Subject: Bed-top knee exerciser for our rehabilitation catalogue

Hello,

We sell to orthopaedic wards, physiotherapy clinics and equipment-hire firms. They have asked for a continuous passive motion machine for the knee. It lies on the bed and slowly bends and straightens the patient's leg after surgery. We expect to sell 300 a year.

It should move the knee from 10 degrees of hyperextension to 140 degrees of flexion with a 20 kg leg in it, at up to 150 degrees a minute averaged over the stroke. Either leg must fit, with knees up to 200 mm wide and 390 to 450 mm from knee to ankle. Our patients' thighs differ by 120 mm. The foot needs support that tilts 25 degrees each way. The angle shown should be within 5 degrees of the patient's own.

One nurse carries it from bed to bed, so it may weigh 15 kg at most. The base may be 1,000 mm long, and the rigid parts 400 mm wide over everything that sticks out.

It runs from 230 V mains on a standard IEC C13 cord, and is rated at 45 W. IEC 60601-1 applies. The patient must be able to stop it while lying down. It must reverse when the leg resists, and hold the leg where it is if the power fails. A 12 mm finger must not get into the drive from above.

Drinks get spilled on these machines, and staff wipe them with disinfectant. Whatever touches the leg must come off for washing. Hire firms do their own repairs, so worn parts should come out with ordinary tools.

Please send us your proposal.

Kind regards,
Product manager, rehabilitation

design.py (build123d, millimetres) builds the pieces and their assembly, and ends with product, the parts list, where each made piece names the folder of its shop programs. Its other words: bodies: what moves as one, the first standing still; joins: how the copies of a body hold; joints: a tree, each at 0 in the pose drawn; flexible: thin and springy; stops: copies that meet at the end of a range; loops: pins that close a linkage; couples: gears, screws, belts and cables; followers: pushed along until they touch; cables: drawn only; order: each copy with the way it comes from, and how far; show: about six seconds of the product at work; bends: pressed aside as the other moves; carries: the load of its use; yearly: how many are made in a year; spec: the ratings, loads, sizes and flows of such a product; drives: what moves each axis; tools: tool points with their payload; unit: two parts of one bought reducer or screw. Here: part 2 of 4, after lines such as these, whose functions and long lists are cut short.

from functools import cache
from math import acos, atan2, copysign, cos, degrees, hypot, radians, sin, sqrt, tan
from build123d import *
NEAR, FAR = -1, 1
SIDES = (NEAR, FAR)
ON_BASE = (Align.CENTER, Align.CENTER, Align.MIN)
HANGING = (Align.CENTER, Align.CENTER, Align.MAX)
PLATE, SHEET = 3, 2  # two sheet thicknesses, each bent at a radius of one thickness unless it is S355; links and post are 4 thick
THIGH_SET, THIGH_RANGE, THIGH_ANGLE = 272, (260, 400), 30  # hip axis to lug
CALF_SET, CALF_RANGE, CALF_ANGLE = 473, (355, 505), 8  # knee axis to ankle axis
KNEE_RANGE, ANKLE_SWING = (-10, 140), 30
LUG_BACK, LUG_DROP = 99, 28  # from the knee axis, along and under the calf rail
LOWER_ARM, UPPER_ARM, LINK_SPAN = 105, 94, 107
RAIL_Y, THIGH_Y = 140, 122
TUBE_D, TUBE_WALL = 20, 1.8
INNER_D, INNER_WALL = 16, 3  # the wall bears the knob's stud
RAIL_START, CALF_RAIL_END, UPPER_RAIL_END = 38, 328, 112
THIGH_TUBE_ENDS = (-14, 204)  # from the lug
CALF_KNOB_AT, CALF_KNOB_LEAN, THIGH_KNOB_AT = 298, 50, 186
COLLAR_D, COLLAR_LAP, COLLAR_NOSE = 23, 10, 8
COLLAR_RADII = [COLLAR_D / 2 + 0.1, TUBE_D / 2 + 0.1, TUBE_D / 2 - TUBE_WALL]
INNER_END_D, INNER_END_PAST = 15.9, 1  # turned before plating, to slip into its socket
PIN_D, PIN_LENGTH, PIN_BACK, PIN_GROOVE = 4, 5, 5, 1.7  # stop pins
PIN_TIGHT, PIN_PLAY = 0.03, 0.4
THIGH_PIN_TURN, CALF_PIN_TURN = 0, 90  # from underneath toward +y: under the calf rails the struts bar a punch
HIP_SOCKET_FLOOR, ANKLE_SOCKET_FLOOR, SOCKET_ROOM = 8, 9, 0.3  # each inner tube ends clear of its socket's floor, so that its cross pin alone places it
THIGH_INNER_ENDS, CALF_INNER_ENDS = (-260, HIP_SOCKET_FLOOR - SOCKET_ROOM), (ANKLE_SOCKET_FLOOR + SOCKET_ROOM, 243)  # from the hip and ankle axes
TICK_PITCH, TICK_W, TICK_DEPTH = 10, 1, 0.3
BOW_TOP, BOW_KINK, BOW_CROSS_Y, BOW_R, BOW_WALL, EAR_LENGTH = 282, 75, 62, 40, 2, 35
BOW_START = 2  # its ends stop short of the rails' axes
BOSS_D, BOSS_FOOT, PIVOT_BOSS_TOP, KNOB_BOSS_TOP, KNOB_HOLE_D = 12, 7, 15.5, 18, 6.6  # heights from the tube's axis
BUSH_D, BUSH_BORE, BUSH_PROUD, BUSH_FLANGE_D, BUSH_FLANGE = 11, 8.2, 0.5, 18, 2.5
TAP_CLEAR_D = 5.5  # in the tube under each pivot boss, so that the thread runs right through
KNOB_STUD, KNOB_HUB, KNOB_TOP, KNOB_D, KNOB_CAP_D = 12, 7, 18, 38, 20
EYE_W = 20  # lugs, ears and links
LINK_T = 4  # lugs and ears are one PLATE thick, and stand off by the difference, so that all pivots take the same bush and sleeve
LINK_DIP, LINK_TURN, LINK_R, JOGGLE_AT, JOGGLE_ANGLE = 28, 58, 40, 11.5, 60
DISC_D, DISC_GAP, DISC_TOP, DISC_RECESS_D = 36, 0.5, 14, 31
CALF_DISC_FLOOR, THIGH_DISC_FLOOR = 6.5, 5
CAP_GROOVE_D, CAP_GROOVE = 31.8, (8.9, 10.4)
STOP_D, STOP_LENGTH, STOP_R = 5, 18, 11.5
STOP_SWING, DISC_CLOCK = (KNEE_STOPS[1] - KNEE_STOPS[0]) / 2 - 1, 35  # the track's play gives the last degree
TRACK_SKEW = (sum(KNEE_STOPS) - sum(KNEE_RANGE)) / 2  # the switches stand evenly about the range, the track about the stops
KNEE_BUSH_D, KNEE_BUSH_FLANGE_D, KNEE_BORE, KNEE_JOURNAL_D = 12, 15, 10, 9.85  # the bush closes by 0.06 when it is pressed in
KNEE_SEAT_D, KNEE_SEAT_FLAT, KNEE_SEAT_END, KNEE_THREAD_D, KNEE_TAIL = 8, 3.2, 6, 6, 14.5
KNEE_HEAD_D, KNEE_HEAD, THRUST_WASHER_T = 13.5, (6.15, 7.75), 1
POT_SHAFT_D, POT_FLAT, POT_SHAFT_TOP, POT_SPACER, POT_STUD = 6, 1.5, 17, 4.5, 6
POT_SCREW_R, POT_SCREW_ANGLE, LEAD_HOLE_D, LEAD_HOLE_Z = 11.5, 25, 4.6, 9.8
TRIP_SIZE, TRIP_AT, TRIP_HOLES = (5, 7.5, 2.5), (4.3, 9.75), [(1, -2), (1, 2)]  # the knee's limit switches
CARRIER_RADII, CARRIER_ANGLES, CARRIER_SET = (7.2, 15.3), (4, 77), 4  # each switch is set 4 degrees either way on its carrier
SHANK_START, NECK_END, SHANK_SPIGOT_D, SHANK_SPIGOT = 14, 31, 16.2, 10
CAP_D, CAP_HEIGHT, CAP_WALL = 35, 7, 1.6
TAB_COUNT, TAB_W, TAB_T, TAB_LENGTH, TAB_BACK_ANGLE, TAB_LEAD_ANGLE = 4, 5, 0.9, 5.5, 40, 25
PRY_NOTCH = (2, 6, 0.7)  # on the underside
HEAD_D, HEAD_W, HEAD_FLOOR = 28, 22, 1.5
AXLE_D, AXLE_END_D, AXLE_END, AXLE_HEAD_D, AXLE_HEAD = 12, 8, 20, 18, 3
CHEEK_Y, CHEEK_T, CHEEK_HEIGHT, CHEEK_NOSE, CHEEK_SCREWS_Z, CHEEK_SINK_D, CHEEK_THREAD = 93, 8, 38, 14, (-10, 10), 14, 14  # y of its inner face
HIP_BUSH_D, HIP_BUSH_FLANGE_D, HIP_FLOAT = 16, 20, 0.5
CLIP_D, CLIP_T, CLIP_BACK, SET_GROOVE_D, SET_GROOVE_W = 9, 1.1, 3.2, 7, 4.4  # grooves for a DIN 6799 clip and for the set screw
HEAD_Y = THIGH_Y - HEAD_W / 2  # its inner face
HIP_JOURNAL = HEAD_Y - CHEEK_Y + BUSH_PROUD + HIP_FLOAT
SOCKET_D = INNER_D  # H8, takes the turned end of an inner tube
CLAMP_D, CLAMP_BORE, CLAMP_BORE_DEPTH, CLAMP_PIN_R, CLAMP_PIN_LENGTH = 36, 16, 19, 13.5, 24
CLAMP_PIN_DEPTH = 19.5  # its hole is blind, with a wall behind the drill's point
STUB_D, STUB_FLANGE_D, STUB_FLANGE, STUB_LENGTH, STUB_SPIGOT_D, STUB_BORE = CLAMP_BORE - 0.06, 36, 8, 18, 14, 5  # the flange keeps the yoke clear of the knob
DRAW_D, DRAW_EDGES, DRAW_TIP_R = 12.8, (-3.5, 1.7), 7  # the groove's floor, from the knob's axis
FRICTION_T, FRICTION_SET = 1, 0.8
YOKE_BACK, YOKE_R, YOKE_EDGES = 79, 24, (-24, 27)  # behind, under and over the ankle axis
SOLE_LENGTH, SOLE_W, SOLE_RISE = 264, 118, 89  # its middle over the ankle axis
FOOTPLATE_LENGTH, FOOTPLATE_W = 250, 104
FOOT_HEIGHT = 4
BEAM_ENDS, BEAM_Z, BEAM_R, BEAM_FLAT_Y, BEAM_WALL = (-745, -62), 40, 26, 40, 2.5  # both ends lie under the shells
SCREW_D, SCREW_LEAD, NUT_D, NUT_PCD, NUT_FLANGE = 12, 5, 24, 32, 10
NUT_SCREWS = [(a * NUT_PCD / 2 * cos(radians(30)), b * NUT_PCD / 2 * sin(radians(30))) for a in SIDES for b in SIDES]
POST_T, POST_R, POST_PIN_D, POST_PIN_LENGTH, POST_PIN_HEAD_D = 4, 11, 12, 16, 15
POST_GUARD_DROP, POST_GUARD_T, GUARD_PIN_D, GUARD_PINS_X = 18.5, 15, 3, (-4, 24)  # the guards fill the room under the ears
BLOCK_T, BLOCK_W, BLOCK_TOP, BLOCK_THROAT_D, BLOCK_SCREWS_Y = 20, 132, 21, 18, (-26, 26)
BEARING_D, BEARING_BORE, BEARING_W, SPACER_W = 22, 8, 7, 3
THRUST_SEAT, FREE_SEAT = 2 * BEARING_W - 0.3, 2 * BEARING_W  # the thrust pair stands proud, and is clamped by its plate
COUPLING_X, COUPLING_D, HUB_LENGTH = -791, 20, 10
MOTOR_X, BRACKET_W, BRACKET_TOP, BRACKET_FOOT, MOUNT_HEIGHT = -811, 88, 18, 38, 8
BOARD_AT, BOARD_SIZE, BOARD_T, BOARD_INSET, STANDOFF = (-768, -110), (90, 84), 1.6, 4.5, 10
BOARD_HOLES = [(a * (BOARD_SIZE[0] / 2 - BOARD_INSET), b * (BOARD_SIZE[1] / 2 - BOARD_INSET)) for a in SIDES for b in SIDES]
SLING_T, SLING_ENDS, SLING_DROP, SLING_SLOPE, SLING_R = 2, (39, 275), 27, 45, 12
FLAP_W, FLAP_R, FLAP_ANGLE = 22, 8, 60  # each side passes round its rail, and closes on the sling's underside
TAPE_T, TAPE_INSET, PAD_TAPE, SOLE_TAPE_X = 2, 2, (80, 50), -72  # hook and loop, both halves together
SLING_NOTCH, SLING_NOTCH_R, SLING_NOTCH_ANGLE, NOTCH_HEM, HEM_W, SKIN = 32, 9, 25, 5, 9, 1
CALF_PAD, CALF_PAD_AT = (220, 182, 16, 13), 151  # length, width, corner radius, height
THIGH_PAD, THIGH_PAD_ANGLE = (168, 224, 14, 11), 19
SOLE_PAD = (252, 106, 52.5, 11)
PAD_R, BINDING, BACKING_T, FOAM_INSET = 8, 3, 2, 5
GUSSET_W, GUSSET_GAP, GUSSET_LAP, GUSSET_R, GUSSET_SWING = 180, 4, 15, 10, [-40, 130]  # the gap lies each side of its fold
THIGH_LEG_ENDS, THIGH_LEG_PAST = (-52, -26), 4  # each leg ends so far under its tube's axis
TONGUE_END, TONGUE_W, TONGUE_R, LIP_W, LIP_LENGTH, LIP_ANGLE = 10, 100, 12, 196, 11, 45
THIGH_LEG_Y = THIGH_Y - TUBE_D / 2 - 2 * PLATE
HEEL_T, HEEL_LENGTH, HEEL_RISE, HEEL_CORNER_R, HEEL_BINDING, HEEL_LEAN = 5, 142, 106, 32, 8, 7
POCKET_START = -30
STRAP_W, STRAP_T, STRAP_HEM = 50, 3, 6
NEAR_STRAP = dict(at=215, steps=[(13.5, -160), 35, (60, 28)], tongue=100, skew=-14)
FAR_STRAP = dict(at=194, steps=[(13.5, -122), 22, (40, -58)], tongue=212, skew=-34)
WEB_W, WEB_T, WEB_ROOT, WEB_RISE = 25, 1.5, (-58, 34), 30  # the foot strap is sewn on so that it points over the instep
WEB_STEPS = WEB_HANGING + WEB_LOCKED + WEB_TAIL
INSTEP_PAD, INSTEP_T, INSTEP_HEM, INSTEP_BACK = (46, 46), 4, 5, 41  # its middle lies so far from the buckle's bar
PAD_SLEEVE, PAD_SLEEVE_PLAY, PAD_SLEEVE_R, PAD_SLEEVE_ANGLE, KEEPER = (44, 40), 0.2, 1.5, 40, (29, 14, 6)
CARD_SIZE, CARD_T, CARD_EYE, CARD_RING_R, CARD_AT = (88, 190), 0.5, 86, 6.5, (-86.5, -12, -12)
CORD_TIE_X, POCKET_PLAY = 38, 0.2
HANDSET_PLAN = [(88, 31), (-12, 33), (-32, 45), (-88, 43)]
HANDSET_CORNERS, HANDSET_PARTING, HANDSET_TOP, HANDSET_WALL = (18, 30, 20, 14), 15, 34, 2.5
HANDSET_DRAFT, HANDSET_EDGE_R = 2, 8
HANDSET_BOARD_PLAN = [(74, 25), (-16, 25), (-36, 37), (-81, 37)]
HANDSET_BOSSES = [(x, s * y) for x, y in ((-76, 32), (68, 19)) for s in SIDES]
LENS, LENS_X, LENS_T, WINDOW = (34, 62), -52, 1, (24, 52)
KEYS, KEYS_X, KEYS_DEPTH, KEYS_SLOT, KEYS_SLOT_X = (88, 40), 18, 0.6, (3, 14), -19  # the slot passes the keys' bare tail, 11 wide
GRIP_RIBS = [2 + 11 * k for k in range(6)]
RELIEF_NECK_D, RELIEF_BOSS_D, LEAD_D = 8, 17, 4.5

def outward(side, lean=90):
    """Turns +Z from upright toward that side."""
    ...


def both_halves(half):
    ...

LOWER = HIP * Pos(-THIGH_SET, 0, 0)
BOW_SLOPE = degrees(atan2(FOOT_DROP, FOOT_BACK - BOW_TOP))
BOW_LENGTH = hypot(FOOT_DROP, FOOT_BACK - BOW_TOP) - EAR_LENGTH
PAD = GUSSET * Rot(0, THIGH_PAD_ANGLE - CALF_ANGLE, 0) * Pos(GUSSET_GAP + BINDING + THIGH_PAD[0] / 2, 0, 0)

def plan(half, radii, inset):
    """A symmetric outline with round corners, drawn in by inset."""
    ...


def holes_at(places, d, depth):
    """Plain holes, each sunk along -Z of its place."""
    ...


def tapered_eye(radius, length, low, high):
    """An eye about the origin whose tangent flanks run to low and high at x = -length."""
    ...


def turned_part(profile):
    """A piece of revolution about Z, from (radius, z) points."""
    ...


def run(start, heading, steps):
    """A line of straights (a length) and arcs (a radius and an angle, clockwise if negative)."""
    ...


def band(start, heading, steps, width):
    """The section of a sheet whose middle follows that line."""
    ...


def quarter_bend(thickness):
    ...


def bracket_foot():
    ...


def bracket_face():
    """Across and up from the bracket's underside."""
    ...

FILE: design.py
def make_motor_bracket():
    foot, face, bend = bracket_foot(), bracket_face(), quarter_bend(SHEET)
    with BuildPart() as bracket:
        extrude(foot, SHEET)
        extrude(Plane((2 * SHEET, 0, 0), (-1, 0, 0), (0, 1, 0)) * bend, BRACKET_W / 2, both=True)
        extrude(Plane.YZ * face, SHEET)
    return bracket.part


def make_main_board():
    with BuildPart() as board:
        with BuildSketch():
            RectangleRounded(*BOARD_SIZE, 3)
            with Locations(BOARD_HOLES):
                Circle(3.2 / 2, mode=Mode.SUBTRACT)
        extrude(amount=BOARD_T)
    return board.part


# Hip


def hip_pin_profile():
    r, end, head = AXLE_D / 2, (AXLE_END_D - 0.04) / 2, AXLE_HEAD_D / 2
    return [(end - 0.5, AXLE_END), (end, AXLE_END - 0.5), (end, 0), (r - 0.5, 0), (r, -0.5), (r, -HIP_JOURNAL), (head, -HIP_JOURNAL), (head, 0.5 - HIP_JOURNAL - AXLE_HEAD)]


HIP_GROOVES = [(SET_GROOVE_D, [(HEAD_W + s * SET_GROOVE_W) / 2 for s in SIDES]), (CLIP_D, [-CLIP_BACK, CLIP_T + 0.05 - CLIP_BACK])]


def make_hip_pin():
    """z = 0 is the shoulder that the head stands on."""
    blank = turned_part([(0, AXLE_END), *hip_pin_profile(), (AXLE_HEAD_D / 2 - 0.5, -HIP_JOURNAL - AXLE_HEAD), (0, -HIP_JOURNAL - AXLE_HEAD)])
    with BuildPart() as pin:
        add(blank)
        with BuildSketch(Plane.XZ):
            for d, (low, high) in HIP_GROOVES:
                with Locations((d / 2, low)):
                    Rectangle(AXLE_D / 2, high - low, align=(Align.MIN, Align.MIN))
        revolve(axis=Axis.Z, mode=Mode.SUBTRACT)
    return pin.part


def flanged_bush(bore, outside, length, flange_d, flange):
    """The flange stands on z = 0."""
    b, r = bore / 2, outside / 2
    return turned_part([(b, -length), (r - 0.3, -length), (r, 0.3 - length), (r, 0), (flange_d / 2, 0), (flange_d / 2, flange - 0.5), (flange_d / 2 - 0.5, flange), (b, flange)])


def make_hip_bush():
    return flanged_bush(AXLE_D + 0.15, HIP_BUSH_D + 0.08, CHEEK_T + BUSH_PROUD, HIP_BUSH_FLANGE_D, HEAD_Y - CHEEK_Y - CHEEK_T - CLIP_BACK - HIP_FLOAT)


def puck(d, edge):
    r, end = d / 2, HEAD_W / 2
    return turned_part([(0, -end), (r - 0.5, -end), (r, 0.5 - end), (r, end - edge), (r - edge, end), (0, end)])


def make_hip_head():
    blank = puck(HEAD_D, 1)
    with BuildPart() as head:
        add(blank)
        add(holes_at([Pos(-HEAD_D / 2, 0, 0) * Rot(0, -90, 0)], SOCKET_D, HEAD_D / 2 + HIP_SOCKET_FLOOR), mode=Mode.SUBTRACT)
        add(holes_at([Pos(0, 0, -HEAD_W / 2) * Rot(180, 0, 0)], AXLE_END_D, HEAD_W - HEAD_FLOOR), mode=Mode.SUBTRACT)
        add(holes_at([Pos(HEAD_D / 2, 0, 0) * Rot(0, 90, 0)], 4, HEAD_D / 2), mode=Mode.SUBTRACT)
    return head.part


# Tubes lie along X, Z up


def tube(d, wall, ends):
    with BuildPart() as part:
        with BuildSketch(Plane.YZ.offset(ends[0])):
            Circle(d / 2)
            Circle(d / 2 - wall, mode=Mode.SUBTRACT)
        extrude(amount=ends[1] - ends[0])
    return part.part


def scale_ticks(slot):
    """They are read against the collar's nose."""
    return [slot[0] - copysign(PIN_BACK + COLLAR_NOSE, slot[0]) + TICK_PITCH * k for k in range(round((slot[1] - slot[0]) / TICK_PITCH) + 1)]


def inner_end(ends, head_d):
    """(radius, x) points from the tube's end to just outside its head, whose axis is x = 0."""
    r, (end, other) = INNER_END_D / 2, sorted(ends, key=abs)
    return [(r - 0.5, end), (r, end + copysign(0.5, other)), (r, copysign(head_d / 2 + INNER_END_PAST, other))]


def inner_tube(ends, head_d, slot, slot_turn, cross_x, cross_d):
    """A scale on top, a groove for the stop pin, a turned end and a cross hole at the head."""
    stock, end = tube(INNER_D, INNER_WALL, ends), [(x, r) for r, x in inner_end(ends, head_d)]
    with BuildPart() as part:
        add(stock)
        with BuildSketch():
            Polygon(*end, (end[-1][0], INNER_D), (end[0][0], INNER_D), align=None)
        revolve(axis=Axis.X, mode=Mode.SUBTRACT)
        with BuildSketch(Plane(Rot(slot_turn, 0, 0) * Pos(0, 0, PIN_GROOVE - INNER_D / 2))):
            with Locations((sum(slot) / 2, 0)):
                SlotOverall(slot[1] - slot[0] + PIN_D, PIN_D + PIN_PLAY)
        extrude(amount=-PIN_GROOVE, mode=Mode.SUBTRACT)
        with Locations([(x, 0, INNER_D / 2 - TICK_DEPTH) for x in scale_ticks(slot)]):
            Box(TICK_W, INNER_D, 1, align=ON_BASE, mode=Mode.SUBTRACT)
        with Locations((cross_x, 0, 0)):
            Cylinder(cross_d / 2, INNER_D + 2, rotation=(90, 0, 0), mode=Mode.SUBTRACT)
    return part.part


THIGH_PIN_X, CALF_PIN_X = THIGH_TUBE_ENDS[1] - PIN_BACK, PIN_BACK - CALF_RAIL_END
THIGH_SLOT = (THIGH_PIN_X - THIGH_RANGE[1], THIGH_PIN_X - THIGH_RANGE[0])
CALF_SLOT = (CALF_PIN_X + CALF_RANGE[0], CALF_PIN_X + CALF_RANGE[1])


def make_thigh_inner_tube():
    return inner_tube(THIGH_INNER_ENDS, HEAD_D, THIGH_SLOT, THIGH_PIN_TURN, 0, AXLE_END_D)


def make_calf_inner_tube():
    return inner_tube(CALF_INNER_ENDS, CLAMP_D, CALF_SLOT, CALF_PIN_TURN, CLAMP_PIN_R, PIN_D)


def outer_tube(ends, knob_x, knob_lean, side, pin_x, pin_turn):
    stock = tube(TUBE_D, TUBE_WALL, ends)
    with BuildPart() as part:
        add(stock)
        add(holes_at([Pos(knob_x, 0, 0) * outward(side, knob_lean) * Pos(0, 0, TUBE_D)], KNOB_HOLE_D, TUBE_D), mode=Mode.SUBTRACT)
        add(holes_at([Pos(pin_x, 0, 0) * Rot(pin_turn, 0, 0)], PIN_D, TUBE_D), mode=Mode.SUBTRACT)
    return part.part


def calf_rail(side):
    return outer_tube((-CALF_RAIL_END, -RAIL_START), -CALF_KNOB_AT, CALF_KNOB_LEAN, side, CALF_PIN_X, CALF_PIN_TURN)


def make_near_calf_rail():
    return calf_rail(NEAR)


def make_far_calf_rail():
    return calf_rail(FAR)


def under_bosses(stock, places, side):
    with BuildPart() as part:
        add(stock)
        add(holes_at([Pos(x, 0, 0) * outward(side) * Pos(0, 0, TUBE_D) for x in places], TAP_CLEAR_D, TUBE_D), mode=Mode.SUBTRACT)
    return part.part


def make_near_thigh_tube():
    return under_bosses(outer_tube(THIGH_TUBE_ENDS, THIGH_KNOB_AT, 90, NEAR, THIGH_PIN_X, THIGH_PIN_TURN), (0, LOWER_ARM), NEAR)


def make_far_thigh_tube():
    return mirror(make_near_thigh_tube(), Plane.XZ)


def make_upper_rail():
    return under_bosses(tube(TUBE_D, TUBE_WALL, (RAIL_START, UPPER_RAIL_END)), [UPPER_ARM], NEAR)


def make_collar():
    """Guides the inner tube; z = 0 is the outer tube's end."""
    r, seat, bore = COLLAR_RADII
    blank = turned_part([(seat, -COLLAR_LAP), (r, -COLLAR_LAP), (r, COLLAR_NOSE - 1), (r - 1, COLLAR_NOSE), (bore, COLLAR_NOSE), (bore, 0), (seat, 0)])
    with BuildPart() as collar:
        add(blank)
        add(holes_at([Pos(COLLAR_D, 0, -PIN_BACK) * Rot(0, 90, 0)], PIN_D + 0.1, COLLAR_D), mode=Mode.SUBTRACT)
    return collar.part


def boss(top, thread):
    """Welded on a frame tube that lies along X through the origin."""
    blank = turned_part([(thread / 2, BOSS_FOOT), (BOSS_D / 2, BOSS_FOOT), (BOSS_D / 2, top - 0.3), (BOSS_D / 2 - 0.3, top), (thread / 2, top)])
    with BuildPart() as part:
        add(blank)
        Cylinder(TUBE_D / 2, TUBE_D, rotation=(0, 90, 0), mode=Mode.SUBTRACT)
    return part.part


def make_pivot_boss():
    return boss(PIVOT_BOSS_TOP, 5)


def make_knob_boss():
    return boss(KNOB_BOSS_TOP, 6)


def make_pivot_bush():
    return flanged_bush(BUSH_BORE, BUSH_D + 0.08, LINK_T + BUSH_PROUD, BUSH_FLANGE_D, BUSH_FLANGE)


def eye_plate(length, cope):
    """An eye about the origin, on a tube that lies length away along X."""
    with BuildPart() as plate:
        with BuildSketch():
            Rectangle(length - (0 if cope else TUBE_D / 2) - 4 * cope, EYE_W, align=(Align.MIN, Align.CENTER))
            Circle(EYE_W / 2)
            Circle(BUSH_D / 2, mode=Mode.SUBTRACT)
            if cope:
                with Locations((length, 0)):
                    Circle(TUBE_D / 2, mode=Mode.SUBTRACT)
        extrude(amount=PLATE)
    return plate.part


def make_lug():
    return eye_plate(LUG_DROP, False)


def make_ear():
    return eye_plate(EAR_LENGTH, True)


BOW_SPLAY = degrees(atan2(RAIL_Y - BOW_CROSS_Y, BOW_LENGTH - BOW_KINK))


def bow_steps():
    kink, knee = BOW_R * tan(radians(BOW_SPLAY / 2)), BOW_R * tan(radians(45 - BOW_SPLAY / 2))
    half = [BOW_KINK - BOW_START - kink, (BOW_R, -BOW_SPLAY), hypot(RAIL_Y - BOW_CROSS_Y, BOW_LENGTH - BOW_KINK) - kink - knee, (BOW_R, BOW_SPLAY - 90)]
    return half + [2 * (BOW_CROSS_Y - knee)] + half[::-1]


def make_strut_bow():
    path = run((-BOW_START, -RAIL_Y), 180, bow_steps())[0]
    with BuildPart() as bow:
        with BuildSketch(Plane((-BOW_START, -RAIL_Y, 0), z_dir=(-1, 0, 0))):
            Circle(TUBE_D / 2)
            Circle(TUBE_D / 2 - BOW_WALL, mode=Mode.SUBTRACT)
        sweep(path=path)
        with Locations([Pos(0, s * RAIL_Y, 0) * Rot(0, BOW_SLOPE + 90, 0) for s in SIDES]):
            Cylinder(TUBE_D / 2, 100, mode=Mode.SUBTRACT)
    return bow.part


JOGGLE = RAIL_Y - THIGH_Y
JOGGLE_R = 2.5 * LINK_T  # two thicknesses inside, for S355
JOGGLE_STRAIGHT = (JOGGLE - 2 * JOGGLE_R * (1 - cos(radians(JOGGLE_ANGLE)))) / sin(radians(JOGGLE_ANGLE))
JOGGLE_STEPS = [(JOGGLE_R, JOGGLE_ANGLE), JOGGLE_STRAIGHT, (JOGGLE_R, -JOGGLE_ANGLE)]
LINK_END = (LINK_SPAN * cos(radians(LINK_DIP)), LINK_SPAN * sin(radians(LINK_DIP)))


def link_outline(stretch=0):
    """Seen from the side; stretch is what the joggle takes up."""
    tail, bend = LINK_END[1] / sin(radians(LINK_TURN)), LINK_R * tan(radians(LINK_TURN / 2))
    middle = band((0, 0), 0, [LINK_END[0] + stretch - tail * cos(radians(LINK_TURN)) - bend, (LINK_R, LINK_TURN), tail - bend], EYE_W)
    with BuildSketch() as outline:
        add(middle)
        with Locations((0, 0), (LINK_END[0] + stretch, LINK_END[1])):
            Circle(EYE_W / 2)
            Circle(BUSH_D / 2, mode=Mode.SUBTRACT)
    return outline.sketch


def make_far_link():
    side = link_outline()
    joggle = band((-20, LINK_T / 2), 0, [20 + JOGGLE_AT, *JOGGLE_STEPS, 100], LINK_T)
    with BuildPart() as link:
        extrude(joggle, 100, both=True)
        extrude(Plane.XZ * side, 50, both=True, mode=Mode.INTERSECT)
    return link.part


def make_near_link():
    return mirror(make_far_link(), Plane.XZ)


def thigh_plate_top():
    a, b = THIGH_LEG_ENDS
    with BuildSketch() as top:
        with Locations((a, 0)):
            Rectangle(b - a, 2 * THIGH_LEG_Y, align=(Align.MIN, Align.CENTER))
            Rectangle(TONGUE_END - a, TONGUE_W, align=(Align.MIN, Align.CENTER))
        fillet(top.vertices().filter_by(lambda v: v.X > a + 1 and abs(v.Y) < THIGH_LEG_Y - 1), TONGUE_R)
    return top.sketch


def thigh_plate_leg():
    """Along X and up; its lower edge follows the thigh tube."""
    height = lambda x: (LOWER.inverse() * PAD * Pos(x, 0, 0)).position.Z
    lower = [(x, round(-(height(x) + THIGH_LEG_PAST) / cos(radians(THIGH_ANGLE - THIGH_PAD_ANGLE)))) for x in THIGH_LEG_ENDS]
    with BuildSketch() as leg:
        Polygon(*lower, *[(x, -2 * PLATE) for x in THIGH_LEG_ENDS[::-1]], align=None)
        fillet(leg.vertices().sort_by(Axis.Y)[:2], 3)
    return leg.sketch


def make_thigh_plate():
    top, leg, bend = thigh_plate_top(), thigh_plate_leg(), band((0, -PLATE / 2), 0, [(1.5 * PLATE, -90)], PLATE)
    lip = band((THIGH_LEG_ENDS[0], -PLATE / 2), 180, [(1.5 * PLATE, LIP_ANGLE), LIP_LENGTH], PLATE)
    with BuildPart() as plate:
        extrude(top, -PLATE)
        extrude(Plane.XZ * lip, LIP_W / 2, both=True)
        for s in SIDES:
            extrude(Plane((THIGH_LEG_ENDS[0], s * THIGH_LEG_Y, 0), (0, s, 0), (s, 0, 0)) * bend, THIGH_LEG_ENDS[1] - THIGH_LEG_ENDS[0], dir=(1, 0, 0))
            extrude(Plane.XZ.offset(-s * (THIGH_LEG_Y + PLATE)) * leg, PLATE, dir=(0, s, 0))
    return plate.part


# Knee hinge: Z runs away from the parting


def disc_profile(inside):
    r, recess, groove = DISC_D / 2, DISC_RECESS_D / 2, CAP_GROOVE_D / 2
    return [(r - 0.4, DISC_GAP), (r, DISC_GAP + 0.4), (r, DISC_TOP - 0.4), (r - 0.4, DISC_TOP), (recess + 0.3, DISC_TOP), (recess, DISC_TOP - 0.3),
            (recess, CAP_GROOVE[1]), (groove, CAP_GROOVE[1]), (groove, CAP_GROOVE[0]), (recess, CAP_GROOVE[0]), *inside]


def knee_seat():
    """Its flat keys the pin, and with it the potentiometer's zero, to the stop pin."""
    with BuildSketch() as seat:
        Circle(KNEE_SEAT_D / 2)
        with Locations((KNEE_SEAT_FLAT, 0)):
            Rectangle(KNEE_SEAT_D, KNEE_SEAT_D, align=(Align.MIN, Align.CENTER), mode=Mode.SUBTRACT)
    return seat.sketch


def make_calf_disc():
    blank, seat = turned_part(disc_profile([(DISC_RECESS_D / 2, CALF_DISC_FLOOR), (0, CALF_DISC_FLOOR), (0, DISC_GAP)])), knee_seat()
    with BuildPart() as disc:
        add(blank)
        extrude(seat, CALF_DISC_FLOOR, mode=Mode.SUBTRACT)
        add(holes_at([Pos(STOP_R, 0, CALF_DISC_FLOOR)], STOP_D - PIN_TIGHT, CALF_DISC_FLOOR), mode=Mode.SUBTRACT)
    return disc.part


POT_SCREWS = [(POT_SCREW_R * cos(radians(POT_SCREW_ANGLE)), s * POT_SCREW_R * sin(radians(POT_SCREW_ANGLE))) for s in SIDES]
TRIP_SCREWS = [(TRIP_AT[0] + x, TRIP_AT[1] + y) for x, y in TRIP_HOLES]
CARRIER_TOP = THIGH_DISC_FLOOR + PLATE
POT_Z = CARRIER_TOP + POT_SPACER


def stop_track(radius, middle, swing, pin_d):
    with BuildSketch() as track:
        SlotArc(Edge.make_circle(radius, start_angle=middle - swing, end_angle=middle + swing), pin_d + PIN_PLAY)
    return track.sketch


def make_thigh_disc():
    bore = KNEE_BUSH_D / 2
    blank = turned_part(disc_profile([(DISC_RECESS_D / 2, THIGH_DISC_FLOOR), (bore, THIGH_DISC_FLOOR), (bore, DISC_GAP)]))
    track = stop_track(STOP_R, 180 + TRACK_SKEW, STOP_SWING, STOP_D)
    with BuildPart() as disc:
        add(blank)
        extrude(track, THIGH_DISC_FLOOR, dir=(0, 0, 1), mode=Mode.SUBTRACT)
        add(holes_at([Pos(*p, THIGH_DISC_FLOOR) for p in POT_SCREWS], 2.5, THIGH_DISC_FLOOR), mode=Mode.SUBTRACT)
        add(holes_at([Pos(DISC_D / 2, 0, LEAD_HOLE_Z) * Rot(0, 90, 0)], LEAD_HOLE_D, 4), mode=Mode.SUBTRACT)
    return disc.part


def carrier_outline():
    """About the knee axis. It slides along the recess's wall, and a standoff through its slot clamps it."""
    slot = Edge.make_circle(POT_SCREW_R, start_angle=POT_SCREW_ANGLE - CARRIER_SET, end_angle=POT_SCREW_ANGLE + CARRIER_SET)
    with BuildSketch() as outline:
        Circle(CARRIER_RADII[1])
        Circle(CARRIER_RADII[0], mode=Mode.SUBTRACT)
        Polygon((0, 0), *[Vector(DISC_D, 0).rotate(Axis.Z, angle) for angle in CARRIER_ANGLES], align=None, mode=Mode.INTERSECT)
        fillet(outline.vertices(), 1)
        SlotArc(slot, 2.7, mode=Mode.SUBTRACT)
    return outline.sketch


def make_switch_carrier():
    outline = carrier_outline()
    with BuildPart() as carrier:
        extrude(outline, PLATE / 2, both=True)
        with Locations(TRIP_SCREWS):
            Hole(1.6 / 2)
    return carrier.part


def make_knee_shank():
    """Along X from the knee axis; the half at +Y is welded to its disc."""
    r, spigot, end = TUBE_D / 2, SHANK_SPIGOT_D / 2, RAIL_START + SHANK_SPIGOT
    with BuildPart() as shank:
        with BuildSketch():
            Polygon((SHANK_START, 0), (SHANK_START, r), (RAIL_START, r), (RAIL_START, spigot), (end - 1, spigot), (end, spigot - 1), (end, 0), align=None)
        revolve(axis=Axis.X)
        with Locations((NECK_END, DISC_GAP, 0)):
            Box(30, TUBE_D, 30, align=(Align.MAX, Align.MAX, Align.CENTER), mode=Mode.SUBTRACT)
        Cylinder(DISC_D / 2, 30, rotation=(90, 0, 0), mode=Mode.SUBTRACT)
    return shank.part


def knee_pin_profile():
    tail, seat, journal, head, shaft = KNEE_THREAD_D / 2, (KNEE_SEAT_D - 0.03) / 2, KNEE_JOURNAL_D / 2, KNEE_HEAD_D / 2, POT_SHAFT_D / 2
    return [(0, -KNEE_TAIL), (tail - 0.6, -KNEE_TAIL), (tail, 0.6 - KNEE_TAIL), (tail, -KNEE_SEAT_END), (seat - 0.3, -KNEE_SEAT_END), (seat, 0.3 - KNEE_SEAT_END), (seat, -DISC_GAP), (journal, -DISC_GAP),
            (journal, KNEE_HEAD[0]), (head, KNEE_HEAD[0]), (head, KNEE_HEAD[1]), (shaft, KNEE_HEAD[1]), (shaft, POT_SHAFT_TOP - 0.4), (shaft - 0.4, POT_SHAFT_TOP), (0, POT_SHAFT_TOP)]


KNEE_FLATS = [(KNEE_SEAT_FLAT - 0.02, (-KNEE_SEAT_END, -DISC_GAP)), (POT_FLAT, (POT_Z - 0.5, POT_SHAFT_TOP))]  # the key, and the potentiometer's 6 mm D shaft


def make_knee_pin():
    blank = turned_part(knee_pin_profile())
    with BuildPart() as pin:
        add(blank)
        for x, (low, high) in KNEE_FLATS:
            with Locations((x, 0, low)):
                Box(5, 10, high - low, align=(Align.MIN, Align.CENTER, Align.MIN), mode=Mode.SUBTRACT)
    return pin.part


def cap_body(hollow):
    """z = 0 lies on the disc's face; the bead snaps into its groove."""
    r, skirt, bead, catch = CAP_D / 2, DISC_RECESS_D / 2 - 0.1, CAP_GROOVE_D / 2 - 0.1, CAP_GROOVE[1] - DISC_TOP + 0.05
    inside, crest, lead = skirt - TAB_T, catch - (bead - skirt) / tan(radians(TAB_BACK_ANGLE)), 1.2
    with BuildPart() as cap:
        with BuildSketch(Plane.XZ):
            with BuildLine():
                if hollow:
                    Polyline((0, CAP_HEIGHT - CAP_WALL), (0, -TAB_LENGTH), (inside + 0.1, -TAB_LENGTH), (inside, 1.3))
                    TangentArc((0, CAP_HEIGHT - CAP_WALL), (inside, 1.3), tangent=(1, 0))
                else:
                    Polyline((0, CAP_HEIGHT), (0, -TAB_LENGTH), (bead - lead * tan(radians(TAB_LEAD_ANGLE)), -TAB_LENGTH), (bead, lead - TAB_LENGTH), (bead, crest), (skirt, catch), (skirt, 0), (r, 0), (r - 0.05, 1.2))
                    TangentArc((0, CAP_HEIGHT), (r - 0.05, 1.2), tangent=(1, 0))
            make_face()
        revolve(axis=Axis.Z)
        if not hollow:
            with Locations((r, 0, 0)):
                Box(*PRY_NOTCH, align=(Align.MAX, Align.CENTER, Align.MIN), mode=Mode.SUBTRACT)
    return cap.part


def make_knee_cap():
    """Its skirt is cut down to four spring tabs."""
    outside, inside = cap_body(False), cap_body(True)
    with BuildPart() as cap:
        add(outside)
        add(inside, mode=Mode.SUBTRACT)
        with BuildSketch():
            Circle(CAP_D / 2)
            with PolarLocations(DISC_RECESS_D / 2, TAB_COUNT, 180 / TAB_COUNT):
                Rectangle(6, TAB_W, mode=Mode.SUBTRACT)
        extrude(amount=-TAB_LENGTH, mode=Mode.SUBTRACT)
    return cap.part


# Ankle and foot


def make_far_ankle_clamp():
    """Z outward, the tube at +X, the knob at -Y."""
    blank = puck(CLAMP_D, 1.5)
    inner_face = Pos(0, 0, -HEAD_W / 2) * Rot(180, 0, 0)
    with BuildPart() as clamp:
        add(blank)
        add(holes_at([Pos(CLAMP_D / 2, 0, 0) * Rot(0, 90, 0)], SOCKET_D, CLAMP_D / 2 - ANKLE_SOCKET_FLOOR), mode=Mode.SUBTRACT)
        add(holes_at([inner_face], CLAMP_BORE, CLAMP_BORE_DEPTH), mode=Mode.SUBTRACT)
        add(holes_at([Pos(CLAMP_PIN_R, 0, 0) * inner_face], PIN_D - PIN_TIGHT, CLAMP_PIN_DEPTH), mode=Mode.SUBTRACT)
        add(holes_at([Pos(0, -CLAMP_D / 2, 0) * Rot(90, 0, 0)], 6, CLAMP_D / 2), mode=Mode.SUBTRACT)
    return clamp.part


def make_near_ankle_clamp():
    return mirror(make_far_ankle_clamp(), Plane.XZ)


YOKE_Y = RAIL_Y - HEAD_W / 2 - FRICTION_SET - STUB_FLANGE  # its outside
DRAW_FLOOR = [RAIL_Y - YOKE_Y + z for z in DRAW_EDGES]


def make_ankle_stub():
    r, flange, spigot, top = STUB_D / 2, STUB_FLANGE_D / 2, STUB_SPIGOT_D / 2 - 0.1, STUB_FLANGE + STUB_LENGTH
    groove = [(r, DRAW_FLOOR[0]), (DRAW_D / 2, DRAW_FLOOR[0]), (DRAW_D / 2, DRAW_FLOOR[1]), (r, DRAW_FLOOR[1] + r - DRAW_D / 2)]
    blank = turned_part([(STUB_BORE / 2, -PLATE), (spigot, -PLATE), (spigot, 0), (flange, 0), (flange, STUB_FLANGE), (r, STUB_FLANGE), *groove, (r, top - 0.5), (r - 0.5, top), (STUB_BORE / 2, top)])
    track = stop_track(CLAMP_PIN_R, 0, ANKLE_SWING - 1, PIN_D)
    with BuildPart() as stub:
        add(blank)
        extrude(track, STUB_FLANGE, dir=(0, 0, 1), mode=Mode.SUBTRACT)
    return stub.part

def make_friction_washer():
    """The clamp's pin keys it."""
    with BuildPart() as washer:
        with BuildSketch():
            Circle(CLAMP_D / 2 - 0.5)
            Circle(CLAMP_BORE / 2 + 0.25, mode=Mode.SUBTRACT)
            with Locations((CLAMP_PIN_R, 0)):
                Circle(PIN_D / 2, mode=Mode.SUBTRACT)
        extrude(amount=FRICTION_T)
    return washer.part


YOKE_ARM = YOKE_BACK - YOKE_R
YOKE_HALF = YOKE_Y - PLATE - YOKE_R


def yoke_arm():
    eye = tapered_eye(STUB_FLANGE_D / 2, YOKE_ARM, *YOKE_EDGES)
    with BuildSketch() as arm:
        add(eye)
        Circle(STUB_SPIGOT_D / 2, mode=Mode.SUBTRACT)
    return arm.sketch


def make_yoke():
    arm, bend = yoke_arm(), (YOKE_R + PLATE / 2, 90)
    back = band((-YOKE_ARM, YOKE_Y - PLATE / 2), 180, [bend, 2 * YOKE_HALF, bend], PLATE)
    with BuildPart() as yoke:
        extrude(Plane.XY.offset(YOKE_EDGES[0]) * back, YOKE_EDGES[1] - YOKE_EDGES[0], dir=(0, 0, 1))
        for s in SIDES:
            extrude(Plane.XZ.offset(-s * YOKE_Y) * arm, PLATE, dir=(0, -s, 0))
    return yoke.part


def make_footplate():
    """Like all of the boot: X toward the toes, Z toward the hip."""
    with BuildPart() as plate:
        with BuildSketch():
            SlotOverall(FOOTPLATE_LENGTH, FOOTPLATE_W)
        extrude(amount=-PLATE)
    return plate.part


# Soft goods


def pad_body(size, inset, edge=PAD_R):
    length, width, radius, height = size
    with BuildPart() as body:
        with BuildSketch():
            RectangleRounded(length - 2 * inset, width - 2 * inset, radius - inset)
        extrude(amount=height - inset)
        fillet(body.edges().group_by(Axis.Z)[-1], edge - inset)
    return body.part


def pad_cover(size):
    outside, inside = pad_body(size, 0), pad_body(size, SKIN)
    with BuildPart() as cover:
        add(outside)
        add(inside, mode=Mode.SUBTRACT)
    return cover.part


def pad_sheet(size, grow, thickness):
    with BuildPart() as sheet:
        with BuildSketch():
            RectangleRounded(size[0] + 2 * grow, size[1] + 2 * grow, size[2] + grow)
        extrude(amount=thickness)
    return sheet.part


def pad_foam(size):
    return pad_sheet(size, -FOAM_INSET, size[3] - SKIN)


def make_calf_pad_cover():
    return pad_cover(CALF_PAD)


def make_calf_pad_foam():
    return pad_foam(CALF_PAD)


def make_thigh_pad_cover():
    return pad_cover(THIGH_PAD)


def make_thigh_pad_foam():
    return pad_foam(THIGH_PAD)


def make_thigh_pad_back():
    return pad_sheet(THIGH_PAD, BINDING, BACKING_T)


GUSSET_FOLD = THIGH_PAD_ANGLE - CALF_ANGLE
GUSSET_FLAT = GUSSET_GAP + GUSSET_LAP - (GUSSET_R + SKIN / 2) * tan(radians(GUSSET_FOLD / 2))
GUSSET_LINE = ((-GUSSET_GAP - GUSSET_LAP, -SKIN / 2), 0, [GUSSET_FLAT, (GUSSET_R, -GUSSET_FOLD), GUSSET_FLAT])


def make_gusset():
    """Sewn under the edges of sling and pad."""
    section = band(*GUSSET_LINE, SKIN)
    with BuildPart() as gusset:
        extrude(Plane.XZ * section, GUSSET_W / 2, both=True)
    return gusset.part


def make_sole_cover():
    return pad_cover(SOLE_PAD)


def make_sole_foam():
    return pad_foam(SOLE_PAD)


def make_sole_back():
    with BuildPart() as back:
        with BuildSketch():
            SlotOverall(SOLE_LENGTH, SOLE_W)
        extrude(amount=BACKING_T)
    return back.part


def pocket_body(inset):
    return pad_body((FOOTPLATE_LENGTH + 8, FOOTPLATE_W + 8, FOOTPLATE_W / 2 + 3.5, TAPE_T + PLATE + SKIN + POCKET_PLAY), inset, 2)


def make_toe_pocket():
    """Slips over the footplate."""
    outside, inside = pocket_body(0), pocket_body(SKIN)
    with BuildPart() as pocket:
        add(outside)
        add(inside, mode=Mode.SUBTRACT)
        split(bisect_by=Plane.YZ.offset(POCKET_START))
    return pocket.part


HEEL_R = SOLE_W / 2 - HEEL_T / 2
HEEL_X = (SOLE_W - SOLE_LENGTH) / 2


def heel_side(border=0):
    """One side of the boot: up from the heel along X, toward the hip along Y. It stands on the sole's pad."""
    with BuildSketch() as side:
        with Locations((0, SOLE_PAD[3])):
            Rectangle(HEEL_RISE, HEEL_LENGTH - SOLE_PAD[3], align=(Align.MIN, Align.MIN))
        fillet(side.vertices().sort_by_distance((200, 200))[0], HEEL_CORNER_R)
        if border:
            with Locations((HEEL_RISE - border, HEEL_LENGTH - border)):
                RectangleRounded(200, 200, HEEL_CORNER_R - border, align=(Align.MAX, Align.MAX), mode=Mode.SUBTRACT)
    return side.sketch


def heel_layer(radius, thickness, border=0):
    """A round heel between two sides that lean in."""
    lean, side = radians(HEEL_LEAN), heel_side(border)
    heel = band((radius * sin(lean), radius * cos(lean)), 180 - HEEL_LEAN, [(radius, 180 + 2 * HEEL_LEAN)], thickness)
    with BuildPart() as layer:
        extrude(Plane.XY.offset(HEEL_LENGTH) * heel, border or HEEL_LENGTH, dir=(0, 0, -1))
        for s in SIDES:
            extrude(Rot(0, 0, -s * HEEL_LEAN) * Pos(0, s * radius, 0) * Rot(90, 0, 0) * side, thickness / 2, both=True)
    return layer.part


def make_heel_wrap():
    return heel_layer(HEEL_R, HEEL_T)


def make_heel_binding():
    return heel_layer(SOLE_W / 2 + SKIN / 2, SKIN, HEEL_BINDING)


SLEEVE_R = TUBE_D / 2 + SLING_T / 2
FLAP_OFF = SLEEVE_R - SLING_T - TAPE_T  # the flap's middle, from the rail's axis
FLAP_RISE = (FLAP_OFF + SLEEVE_R * cos(radians(FLAP_ANGLE)) - FLAP_R * (1 - cos(radians(FLAP_ANGLE)))) / sin(radians(FLAP_ANGLE))
FLAP_ROOT = (SLEEVE_R + FLAP_R) * sin(radians(FLAP_ANGLE)) + FLAP_RISE * cos(radians(FLAP_ANGLE))  # down the slope, likewise
FLAP_START = (Vector(-RAIL_Y, 0) + Vector(FLAP_ROOT + FLAP_W, FLAP_OFF).rotate(Axis.Z, -SLING_SLOPE), 180 - SLING_SLOPE)
SLING_TAPES = [(TAPE_INSET - SLING_ENDS[1], -LUG_BACK - SLING_NOTCH / 2 - TAPE_INSET), (SLING_NOTCH / 2 + TAPE_INSET - LUG_BACK, -SLING_ENDS[0] - TAPE_INSET)]


def sling_steps(out=0):
    """From the near flap's edge to the far one's; out moves the line toward the top face."""
    slope = radians(SLING_SLOPE)
    slant = (SLING_DROP + SLEEVE_R * cos(slope) - SLING_R * (1 - cos(slope))) / sin(slope)
    flat = RAIL_Y - SLEEVE_R * sin(slope) - slant * cos(slope) - SLING_R * sin(slope)
    half = [FLAP_W, (FLAP_R - out, FLAP_ANGLE), FLAP_RISE, (SLEEVE_R + out, -180 - FLAP_ANGLE), slant, (SLING_R - out, SLING_SLOPE)]
    return half + [2 * flat] + half[::-1]


def lug_arch(grow=0):
    """The notch over a lug, about the rail's axis: X along the rail, and its top on y = 0."""
    with BuildSketch() as outline:
        with Locations((0, grow)):
            Rectangle(SLING_NOTCH + 2 * grow, TUBE_D + grow, align=(Align.CENTER, Align.MAX))
        fillet(outline.vertices().group_by(Axis.Y)[-1], SLING_NOTCH_R + grow)
    return outline.sketch


def make_calf_sling():
    steps, notch = sling_steps(), lug_arch()
    cloth, flap = band(*FLAP_START, steps, SLING_T), band(*FLAP_START, [*steps[:3], (SLEEVE_R, -FLAP_ANGLE)], SLING_T + 1)
    with BuildPart() as sling:
        extrude(Plane.YZ.offset(-SLING_ENDS[1]) * cloth, SLING_ENDS[1] - SLING_ENDS[0], dir=(1, 0, 0))
        extrude(Plane.YZ.offset(-LUG_BACK) * flap, SLING_NOTCH / 2, both=True, mode=Mode.SUBTRACT)
        extrude(Pos(-LUG_BACK, -RAIL_Y, 0) * outward(NEAR, 90 - SLING_NOTCH_ANGLE) * notch, TUBE_D, mode=Mode.SUBTRACT)
        split(bisect_by=Plane.XZ)
        mirror(about=Plane.XZ)
    return sling.part


BINDING_R = SLEEVE_R + (SLING_T + SKIN) / 2
NOTCH_HEM_SPAN = (-62, 30)  # degrees round the sleeve, from the notch's top


def make_notch_binding():
    """Z points out through the notch's top."""
    low, high = NOTCH_HEM_SPAN
    section = band(Vector(0, BINDING_R).rotate(Axis.Z, -low), -low, [(BINDING_R, low - high)], SKIN)
    outside, inside = lug_arch(NOTCH_HEM), lug_arch()
    with BuildPart() as binding:
        extrude(Plane.YZ * section, SLING_NOTCH, both=True)
        extrude(outside, TUBE_D, mode=Mode.INTERSECT)
        extrude(inside, TUBE_D, mode=Mode.SUBTRACT)
    return binding.part


def make_sling_binding():
    section = band((-RAIL_Y, -BINDING_R), 180, binding_steps(), SKIN)
    with BuildPart() as binding:
        extrude(Plane.YZ * section, HEM_W, dir=(1, 0, 0))
    return binding.part


def binding_steps():
    sleeve = (BINDING_R, -180 - SLING_SLOPE)
    return [sleeve, *sling_steps(BINDING_R - SLEEVE_R)[4:-4], sleeve]


def tongue_outline(width, length, skew):
    """A strap's free end, along Y from the origin."""
    lean = atan2(skew, length)
    with BuildSketch() as outline:
        Polygon((-width / 2, 0), (width / 2, 0), (skew + width / 2, length), (skew - width / 2, length), align=None)
        fillet(outline.vertices().group_by(Axis.Y)[-1], 0.4 * width * cos(lean))
    return outline.sketch


def strap_steps(steps, out):
    """out moves the line toward the strap's outer face."""
    return [(k[0] - copysign(out, k[1]), k[1]) if isinstance(k, tuple) else k for k in steps]


def strap_end(steps, out=0):
    """Where the straight free end starts: Y along it, Z out of the outer face."""
    _, end, heading = run((0, -steps[0][0]), 180, steps)
    return Pos(0, end.X, end.Y) * Rot(heading, 0, 0) * Pos(0, 0, out)


def strap(steps, tongue, skew, at, hem=0):
    """Sewn round a sleeve that lies along X through the origin; the free end points to +Y. With a hem, it is the binding on the outer face."""
    out, thickness = ((STRAP_T + SKIN) / 2, SKIN) if hem else (0, STRAP_T)
    section, end = band((0, -steps[0][0] - out), 180, strap_steps(steps, out), thickness), strap_end(steps, out)
    free, inside = tongue_outline(STRAP_W, tongue, skew), tongue_outline(STRAP_W - 2 * hem, tongue - hem, skew * (1 - hem / tongue))
    with BuildPart() as part:
        extrude(Plane.YZ * section, STRAP_W / 2, both=True)
        extrude(end * free, thickness / 2, both=True)
        if hem:
            extrude(Plane.YZ * section, STRAP_W / 2 - hem, both=True, mode=Mode.SUBTRACT)
            extrude(end * inside, thickness, both=True, mode=Mode.SUBTRACT)
    return part.part


def make_near_strap():
    return strap(**NEAR_STRAP)


def make_far_strap():
    return strap(**FAR_STRAP)


def make_near_strap_binding():
    return strap(**NEAR_STRAP, hem=STRAP_HEM)


def make_far_strap_binding():
    return strap(**FAR_STRAP, hem=STRAP_HEM)


def instep_outline(inset=0):
    with BuildSketch() as outline:
        RectangleRounded(INSTEP_PAD[0] - 2 * inset, INSTEP_PAD[1] - 2 * inset, 8 - inset)
    return outline.sketch


def make_instep_pad():
    outline = instep_outline()
    with BuildPart() as pad:
        extrude(outline, INSTEP_T)
    return pad.part


def make_instep_binding():
    outside, inside = instep_outline(), instep_outline(INSTEP_HEM)
    with BuildPart() as binding:
        extrude(outside, SKIN)
        extrude(inside, SKIN, mode=Mode.SUBTRACT)
    return binding.part


def pad_sleeve_line():
    angle, top = radians(PAD_SLEEVE_ANGLE), WEB_W + 1
    slant = (WEB_T + PAD_SLEEVE_PLAY - 2 * PAD_SLEEVE_R * (1 - cos(angle))) / sin(angle)
    seam = (PAD_SLEEVE[0] - top) / 2 - 2 * PAD_SLEEVE_R * sin(angle) - slant * cos(angle)
    half = [seam, (PAD_SLEEVE_R, PAD_SLEEVE_ANGLE), slant, (PAD_SLEEVE_R, -PAD_SLEEVE_ANGLE)]
    return (-PAD_SLEEVE[0] / 2, SKIN / 2), 0, half + [top] + half[::-1]


def make_instep_sleeve():
    """Sewn on the pad's back along both edges; the strap runs through it, and a bar tack keeps it by the buckle."""
    section = band(*pad_sleeve_line(), SKIN)
    with BuildPart() as sleeve:
        extrude(Plane.XZ * section, PAD_SLEEVE[1] / 2, both=True)
    return sleeve.part


def folded(radius, angle, skew):
    """The move through a fold toward +Z, whose axis is turned by skew from straight across the strap."""
    centre, creep = copysign(radius, angle), radius * radians(abs(angle)) * tan(radians(skew))
    return Rot(0, 0, skew) * Pos(creep, 0, centre) * Rot(angle, 0, 0) * Pos(0, 0, -centre) * Rot(0, 0, -skew)


def web_after(steps):
    """The place on the strap after those straights and folds: X across, Y along, Z out of its outer face."""
    place = Location()
    for step in steps:
        place *= folded(*step) if isinstance(step, tuple) else Pos(0, step)
    return place


def make_foot_strap():
    skews = [0] + [step[2] if isinstance(step, tuple) else 0 for step in WEB_STEPS] + [0]
    with BuildPart() as web:
        for k, step in enumerate(WEB_STEPS):
            start = web_after(WEB_STEPS[:k])
            if isinstance(step, tuple):
                radius, angle, skew = step
                with BuildSketch(*[Plane(start * folded(radius, angle * n / 8, skew) * Rot(0, 0, skew) * Rot(90, 0, 0)) for n in range(9)]):
                    Rectangle(WEB_W / cos(radians(skew)), WEB_T)
                loft()
            else:
                ends = [[(s * WEB_W / 2, y + s * WEB_W / 2 * tan(radians(skew))) for s in SIDES] for y, skew in ((0, skews[k]), (step, skews[k + 2]))]
                with BuildSketch(Plane(start)):
                    Polygon(*ends[0], *ends[1][::-1], align=None)
                extrude(amount=WEB_T / 2, both=True)
    return web.part


def make_instruction_card():
    with BuildPart() as card:
        with BuildSketch():
            RectangleRounded(*CARD_SIZE, 4)
            with Locations((0, CARD_EYE)):
                Circle(5 / 2, mode=Mode.SUBTRACT)
        extrude(amount=CARD_T)
    return card.part


# Hand controller: z = 0 is the parting


def handset_body(height, inset):
    outline = plan(HANDSET_PLAN, HANDSET_CORNERS, inset)
    with BuildPart() as body:
        extrude(outline, height - inset, taper=HANDSET_DRAFT)
        fillet(body.edges().group_by(Axis.Z)[-1], HANDSET_EDGE_R - inset)
    return body.part


def cone(x, y, z0, z1, d0, d1):
    return Solid.make_cone(d0 / 2, d1 / 2, z1 - z0, Plane((x, y, z0)))


def handset_outside(height):
    """A half case with its grip ribs and the boss round the strain relief."""
    body, end = handset_body(height, 0), HANDSET_PLAN[0][0]
    (x0, y0), (x1, y1) = HANDSET_PLAN[:2]
    with BuildPart() as half:
        add(body)
        with Locations((end - 4, 0, 0)):
            Cylinder(RELIEF_BOSS_D / 2, 7, rotation=(0, 90, 0), align=ON_BASE)
        for x in GRIP_RIBS:
            for s in SIDES:
                with Locations(Pos(x, s * (y0 + (y1 - y0) * (x - x0) / (x1 - x0) + 0.6), -1) * outward(s, -2 * HANDSET_DRAFT)):
                    Cylinder(1.1, height, align=ON_BASE, mode=Mode.SUBTRACT)
        split(bisect_by=Plane.XY)
    return half.part


def handset_inside(height):
    body = handset_body(height, HANDSET_WALL)
    with BuildPart() as room:
        add(body)
        with Locations((HANDSET_PLAN[0][0] - 6, 0, 0)):
            Cylinder(RELIEF_NECK_D / 2, 9, rotation=(0, 90, 0), align=ON_BASE)
        split(bisect_by=Plane.XY)
    return room.part


FRONT_HEIGHT = HANDSET_TOP - HANDSET_PARTING


def front_parts():
    """The solid outside with its recesses, and the room inside."""
    outside, inside = handset_outside(FRONT_HEIGHT), handset_inside(FRONT_HEIGHT)
    with BuildPart() as face:
        add(outside)
        for size, x, depth, radius in ((LENS, LENS_X, LENS_T, 2), (KEYS, KEYS_X, KEYS_DEPTH, 6)):
            with BuildSketch(Plane.XY.offset(FRONT_HEIGHT)):
                with Locations((x, 0)):
                    RectangleRounded(size[0] + 0.4, size[1] + 0.4, radius)
            extrude(amount=-depth, mode=Mode.SUBTRACT)
    with BuildPart() as room:
        add(inside)
        add([cone(x, y, BOARD_T, FRONT_HEIGHT, 5.6, 6.2) for x, y in HANDSET_BOSSES], mode=Mode.SUBTRACT)
        add([cone(x, y, 0, FRONT_HEIGHT - 3, 2.4, 2.15) for x, y in HANDSET_BOSSES])
        for size, x in ((WINDOW, LENS_X), (KEYS_SLOT, KEYS_SLOT_X)):
            with BuildSketch(Plane.XY.offset(FRONT_HEIGHT - 4)):
                with Locations((x, 0)):
                    RectangleRounded(*size, 1)
            extrude(amount=4)
        add(face.part, mode=Mode.INTERSECT)
    return face.part, room.part


def back_parts():
    """The same for the back, which is drawn upside down."""
    outside, inside = handset_outside(HANDSET_PARTING), handset_inside(HANDSET_PARTING)
    with BuildPart() as face:
        add(outside)
        add([cone(x, y, 2, HANDSET_PARTING, 6, 6.5) for x, y in HANDSET_BOSSES], mode=Mode.SUBTRACT)
    with BuildPart() as room:
        add(inside)
        add([cone(x, y, 0, HANDSET_PARTING, 9, 9.6) for x, y in HANDSET_BOSSES], mode=Mode.SUBTRACT)
        add([cone(x, y, 0, 2, 3.3, 3.2) for x, y in HANDSET_BOSSES])
    return face.part, room.part


def hollowed(outside, room):
    with BuildPart() as case:
        add(outside)
        add(room, mode=Mode.SUBTRACT)
    return case.part


def make_handset_front():
    return hollowed(*front_parts())


def make_handset_back():
    return hollowed(*back_parts())


def make_handset_board():
    with BuildPart() as board:
        with BuildSketch() as outline:
            Polygon(*both_halves(HANDSET_BOARD_PLAN), align=None)
            fillet(outline.vertices(), 4)
            with Locations(HANDSET_BOSSES):
                Circle(3.2 / 2, mode=Mode.SUBTRACT)
        extrude(amount=BOARD_T)
    return board.part


def make_lens():
    with BuildPart() as lens:
        with BuildSketch():
            RectangleRounded(*LENS, 2)
        extrude(amount=LENS_T)
    return lens.part


# Bought parts


def screw(d, length, head, socket):
    """head: (radius, z) points from the bearing face up."""
    tip = 0.12 * d
    blank = turned_part([(0, -length), (d / 2 - tip, -length), (d / 2, tip - length), *head, (0, head[-1][1])])
    with BuildPart() as part:
        add(blank)
        with BuildSketch(Plane.XY.offset(head[-1][1])):
            RegularPolygon(socket / 2, 6, major_radius=False)
        extrude(amount=-0.4 * d, mode=Mode.SUBTRACT)
    return part.part


def button_screw(d, length):
    r, high = 0.95 * d, 0.55 * d
    return screw(d, length, [(d / 2, 0), (r, 0), (r, 0.15 * high), (0.9 * r, 0.42 * high), (0.7 * r, 0.76 * high), (0.42 * r, high)], 0.6 * d)


def flanged_screw(d, length):
    r, dome, high = 1.18 * d, 0.9 * d, 0.55 * d
    return screw(d, length, [(d / 2, 0), (r, 0), (r, 0.3 * high), (dome, 0.35 * high), (0.75 * dome, 0.76 * high), (0.45 * dome, high)], 0.6 * d)


def cap_screw(d, length):
    r = 0.75 * d + (0.5 if d > 2 else 0.3)
    return screw(d, length, [(d / 2, 0), (r, 0), (r, 0.9 * d), (0.9 * r, d)], 0.75 * d)


def sunk_screw(d, length):
    return screw(d, length, [(d / 2, -0.62 * d), (1.12 * d, 0)], 0.6 * d)


def set_screw(d, length):
    return screw(d, length, [(d / 2, 0)], d / 2)


def tapping_screw(d, length):
    r = 0.94 * d
    return turned_part([(0, -length), (0.1 * d, -length), (d / 2, 0.8 * d - length), (d / 2, 0), (r, 0), (r, 0.48 * d), (0.64 * d, 0.83 * d), (0, 0.83 * d)])


def ring(bore, outside, height):
    return turned_part([(bore / 2, 0), (outside / 2, 0), (outside / 2, height), (bore / 2, height)])


def make_hip_clip():
    """Open toward +X."""
    with BuildPart() as clip:
        with BuildSketch():
            Circle(18.5 / 2)
            Circle(CLIP_D / 2, mode=Mode.SUBTRACT)
            Rectangle(10, 7.6, align=(Align.MIN, Align.CENTER), mode=Mode.SUBTRACT)
        extrude(amount=CLIP_T)
    return clip.part


def tape(length, width, thickness=TAPE_T):
    with BuildPart() as part:
        Box(length, width, thickness, align=ON_BASE)
    return part.part


def make_stop_pin():
    """Its grooves swell it past the drilled hole; it is levered out by its head."""
    r = (PIN_D + 0.04) / 2
    return turned_part([(0, -PIN_LENGTH), (r - 0.3, -PIN_LENGTH), (r, 0.3 - PIN_LENGTH), (r, 0), (3.5, 0), (3.1, 1.2), (1.8, 2.1), (0, 2.4)])


def dowel(d, length):
    r = d / 2
    return turned_part([(0, 0), (r - 0.3, 0), (r, 0.3), (r, length - 0.3), (r - 0.3, length), (0, length)])


def make_guard_pin():
    """Slotted, so that it springs into its drilled holes"""
    return ring(GUARD_PIN_D - 1.2, GUARD_PIN_D + 0.04, POST_T + 2 * POST_GUARD_T - 2)


def nut(d, flats, height):
    with BuildPart() as part:
        with BuildSketch():
            RegularPolygon(flats / 2, 6, major_radius=False)
            Circle(d / 2, mode=Mode.SUBTRACT)
        extrude(amount=height)
    return part.part


def make_rubber_foot():
    return turned_part([(0, -FOOT_HEIGHT), (8.4, -FOOT_HEIGHT), (10, 0), (0, 0)])


def make_tube_plug():
    return turned_part([(0, -9), (7.7, -9), (8.4, -8), (8.4, 0), (10, 0), (9.6, 1.5), (7, 2.2), (0, 2.5)])


def make_knob():
    """z = 0 is the underside of its hub."""
    stud = turned_part([(0, -KNOB_STUD), (2.3, -KNOB_STUD), (3, 0.7 - KNOB_STUD), (3, 0), (0, 0)])
    with BuildPart() as knob:
        with BuildSketch(Plane.XY.offset(KNOB_HUB)) as star:
            Circle(KNOB_D / 2)
            with PolarLocations(KNOB_D / 2 + 4.5, 6):
                Circle(8, mode=Mode.SUBTRACT)
            fillet(star.vertices(), 2.2)
        extrude(amount=KNOB_TOP - KNOB_HUB)
        chamfer(knob.faces().sort_by(Axis.Z)[-1].edges(), 1.3)
        Cone(7, 9, KNOB_HUB, align=ON_BASE)
        add(stud)
        add(holes_at([Pos(0, 0, KNOB_TOP)], KNOB_CAP_D, 1), mode=Mode.SUBTRACT)
    return knob.part


def make_knob_cap():
    return turned_part([(0, KNOB_TOP - 1), (KNOB_CAP_D / 2, KNOB_TOP - 1), (KNOB_CAP_D / 2, KNOB_TOP), (0, KNOB_TOP + 0.4)])


FIXED_END = BEAM_ENDS[0] - BLOCK_T + THRUST_SEAT - 2 * BEARING_W  # the outer face of the two locating bearings
FREE_END = BEAM_ENDS[1] + BLOCK_T - 3  # and of the floating one
SCREW_TIP = COUPLING_X + HUB_LENGTH / 2


def make_ball_screw():
    """Along Z, which lies along X in the machine; the flat takes the coupling's set screw."""
    r, journal = SCREW_D / 2, BEARING_BORE / 2
    a, b, thread = FIXED_END + 2 * BEARING_W, FREE_END - BEARING_W, SCREW_TIP + HUB_LENGTH + 1
    blank = turned_part([(0, SCREW_TIP), (3, SCREW_TIP), (3, thread), (journal, thread), (journal, a), (r, a), (r, b), (journal, b), (journal, FREE_END + 10), (0, FREE_END + 10)])
    with BuildPart() as part:
        add(blank)
        with Locations((2.5, 0, SCREW_TIP)):
            Box(2, 8, HUB_LENGTH, align=(Align.MIN, Align.CENTER, Align.MIN), mode=Mode.SUBTRACT)
    return part.part


def make_ball_nut():
    with BuildPart() as part:
        with BuildSketch(Plane.YZ):
            Circle(20)
            Rectangle(40, 30, mode=Mode.INTERSECT)
            with Locations(NUT_SCREWS):
                Circle(4.5 / 2, mode=Mode.SUBTRACT)
        extrude(amount=-NUT_FLANGE)
        Cylinder(NUT_D / 2, 21, rotation=(0, 90, 0), align=ON_BASE)
        Cylinder(SCREW_D / 2 + 0.1, 80, rotation=(0, 90, 0), mode=Mode.SUBTRACT)
    return part.part


def jaws(phase):
    with BuildSketch() as section:
        Circle(COUPLING_D / 2)
        Circle(4.5, mode=Mode.SUBTRACT)
        add([Rot(0, 0, phase + a) * Face(Wire.make_polygon([(0, 0), (15, -6), (15, 6)])) for a in (0, 180)], mode=Mode.INTERSECT)
    return section.sketch


def coupling_hub(bore, phase):
    """The jaws stand on z = 0; the set screw is at +X."""
    teeth = jaws(phase)
    with BuildPart() as hub:
        Cylinder(COUPLING_D / 2, HUB_LENGTH, align=HANGING)
        extrude(teeth, HUB_LENGTH - 1, dir=(0, 0, 1))
        add(holes_at([Pos(0, 0, 0)], bore, HUB_LENGTH) + holes_at([Pos(COUPLING_D / 2, 0, -HUB_LENGTH / 2) * Rot(0, 90, 0)], 4, COUPLING_D / 2), mode=Mode.SUBTRACT)
    return hub.part


def make_spider():
    teeth = [jaws(0), jaws(90)]
    with BuildPart() as spider:
        with BuildSketch():
            Circle(COUPLING_D / 2 - 0.2)
            add(teeth, mode=Mode.SUBTRACT)
        extrude(amount=HUB_LENGTH / 2 - 0.3, both=True)
    return spider.part
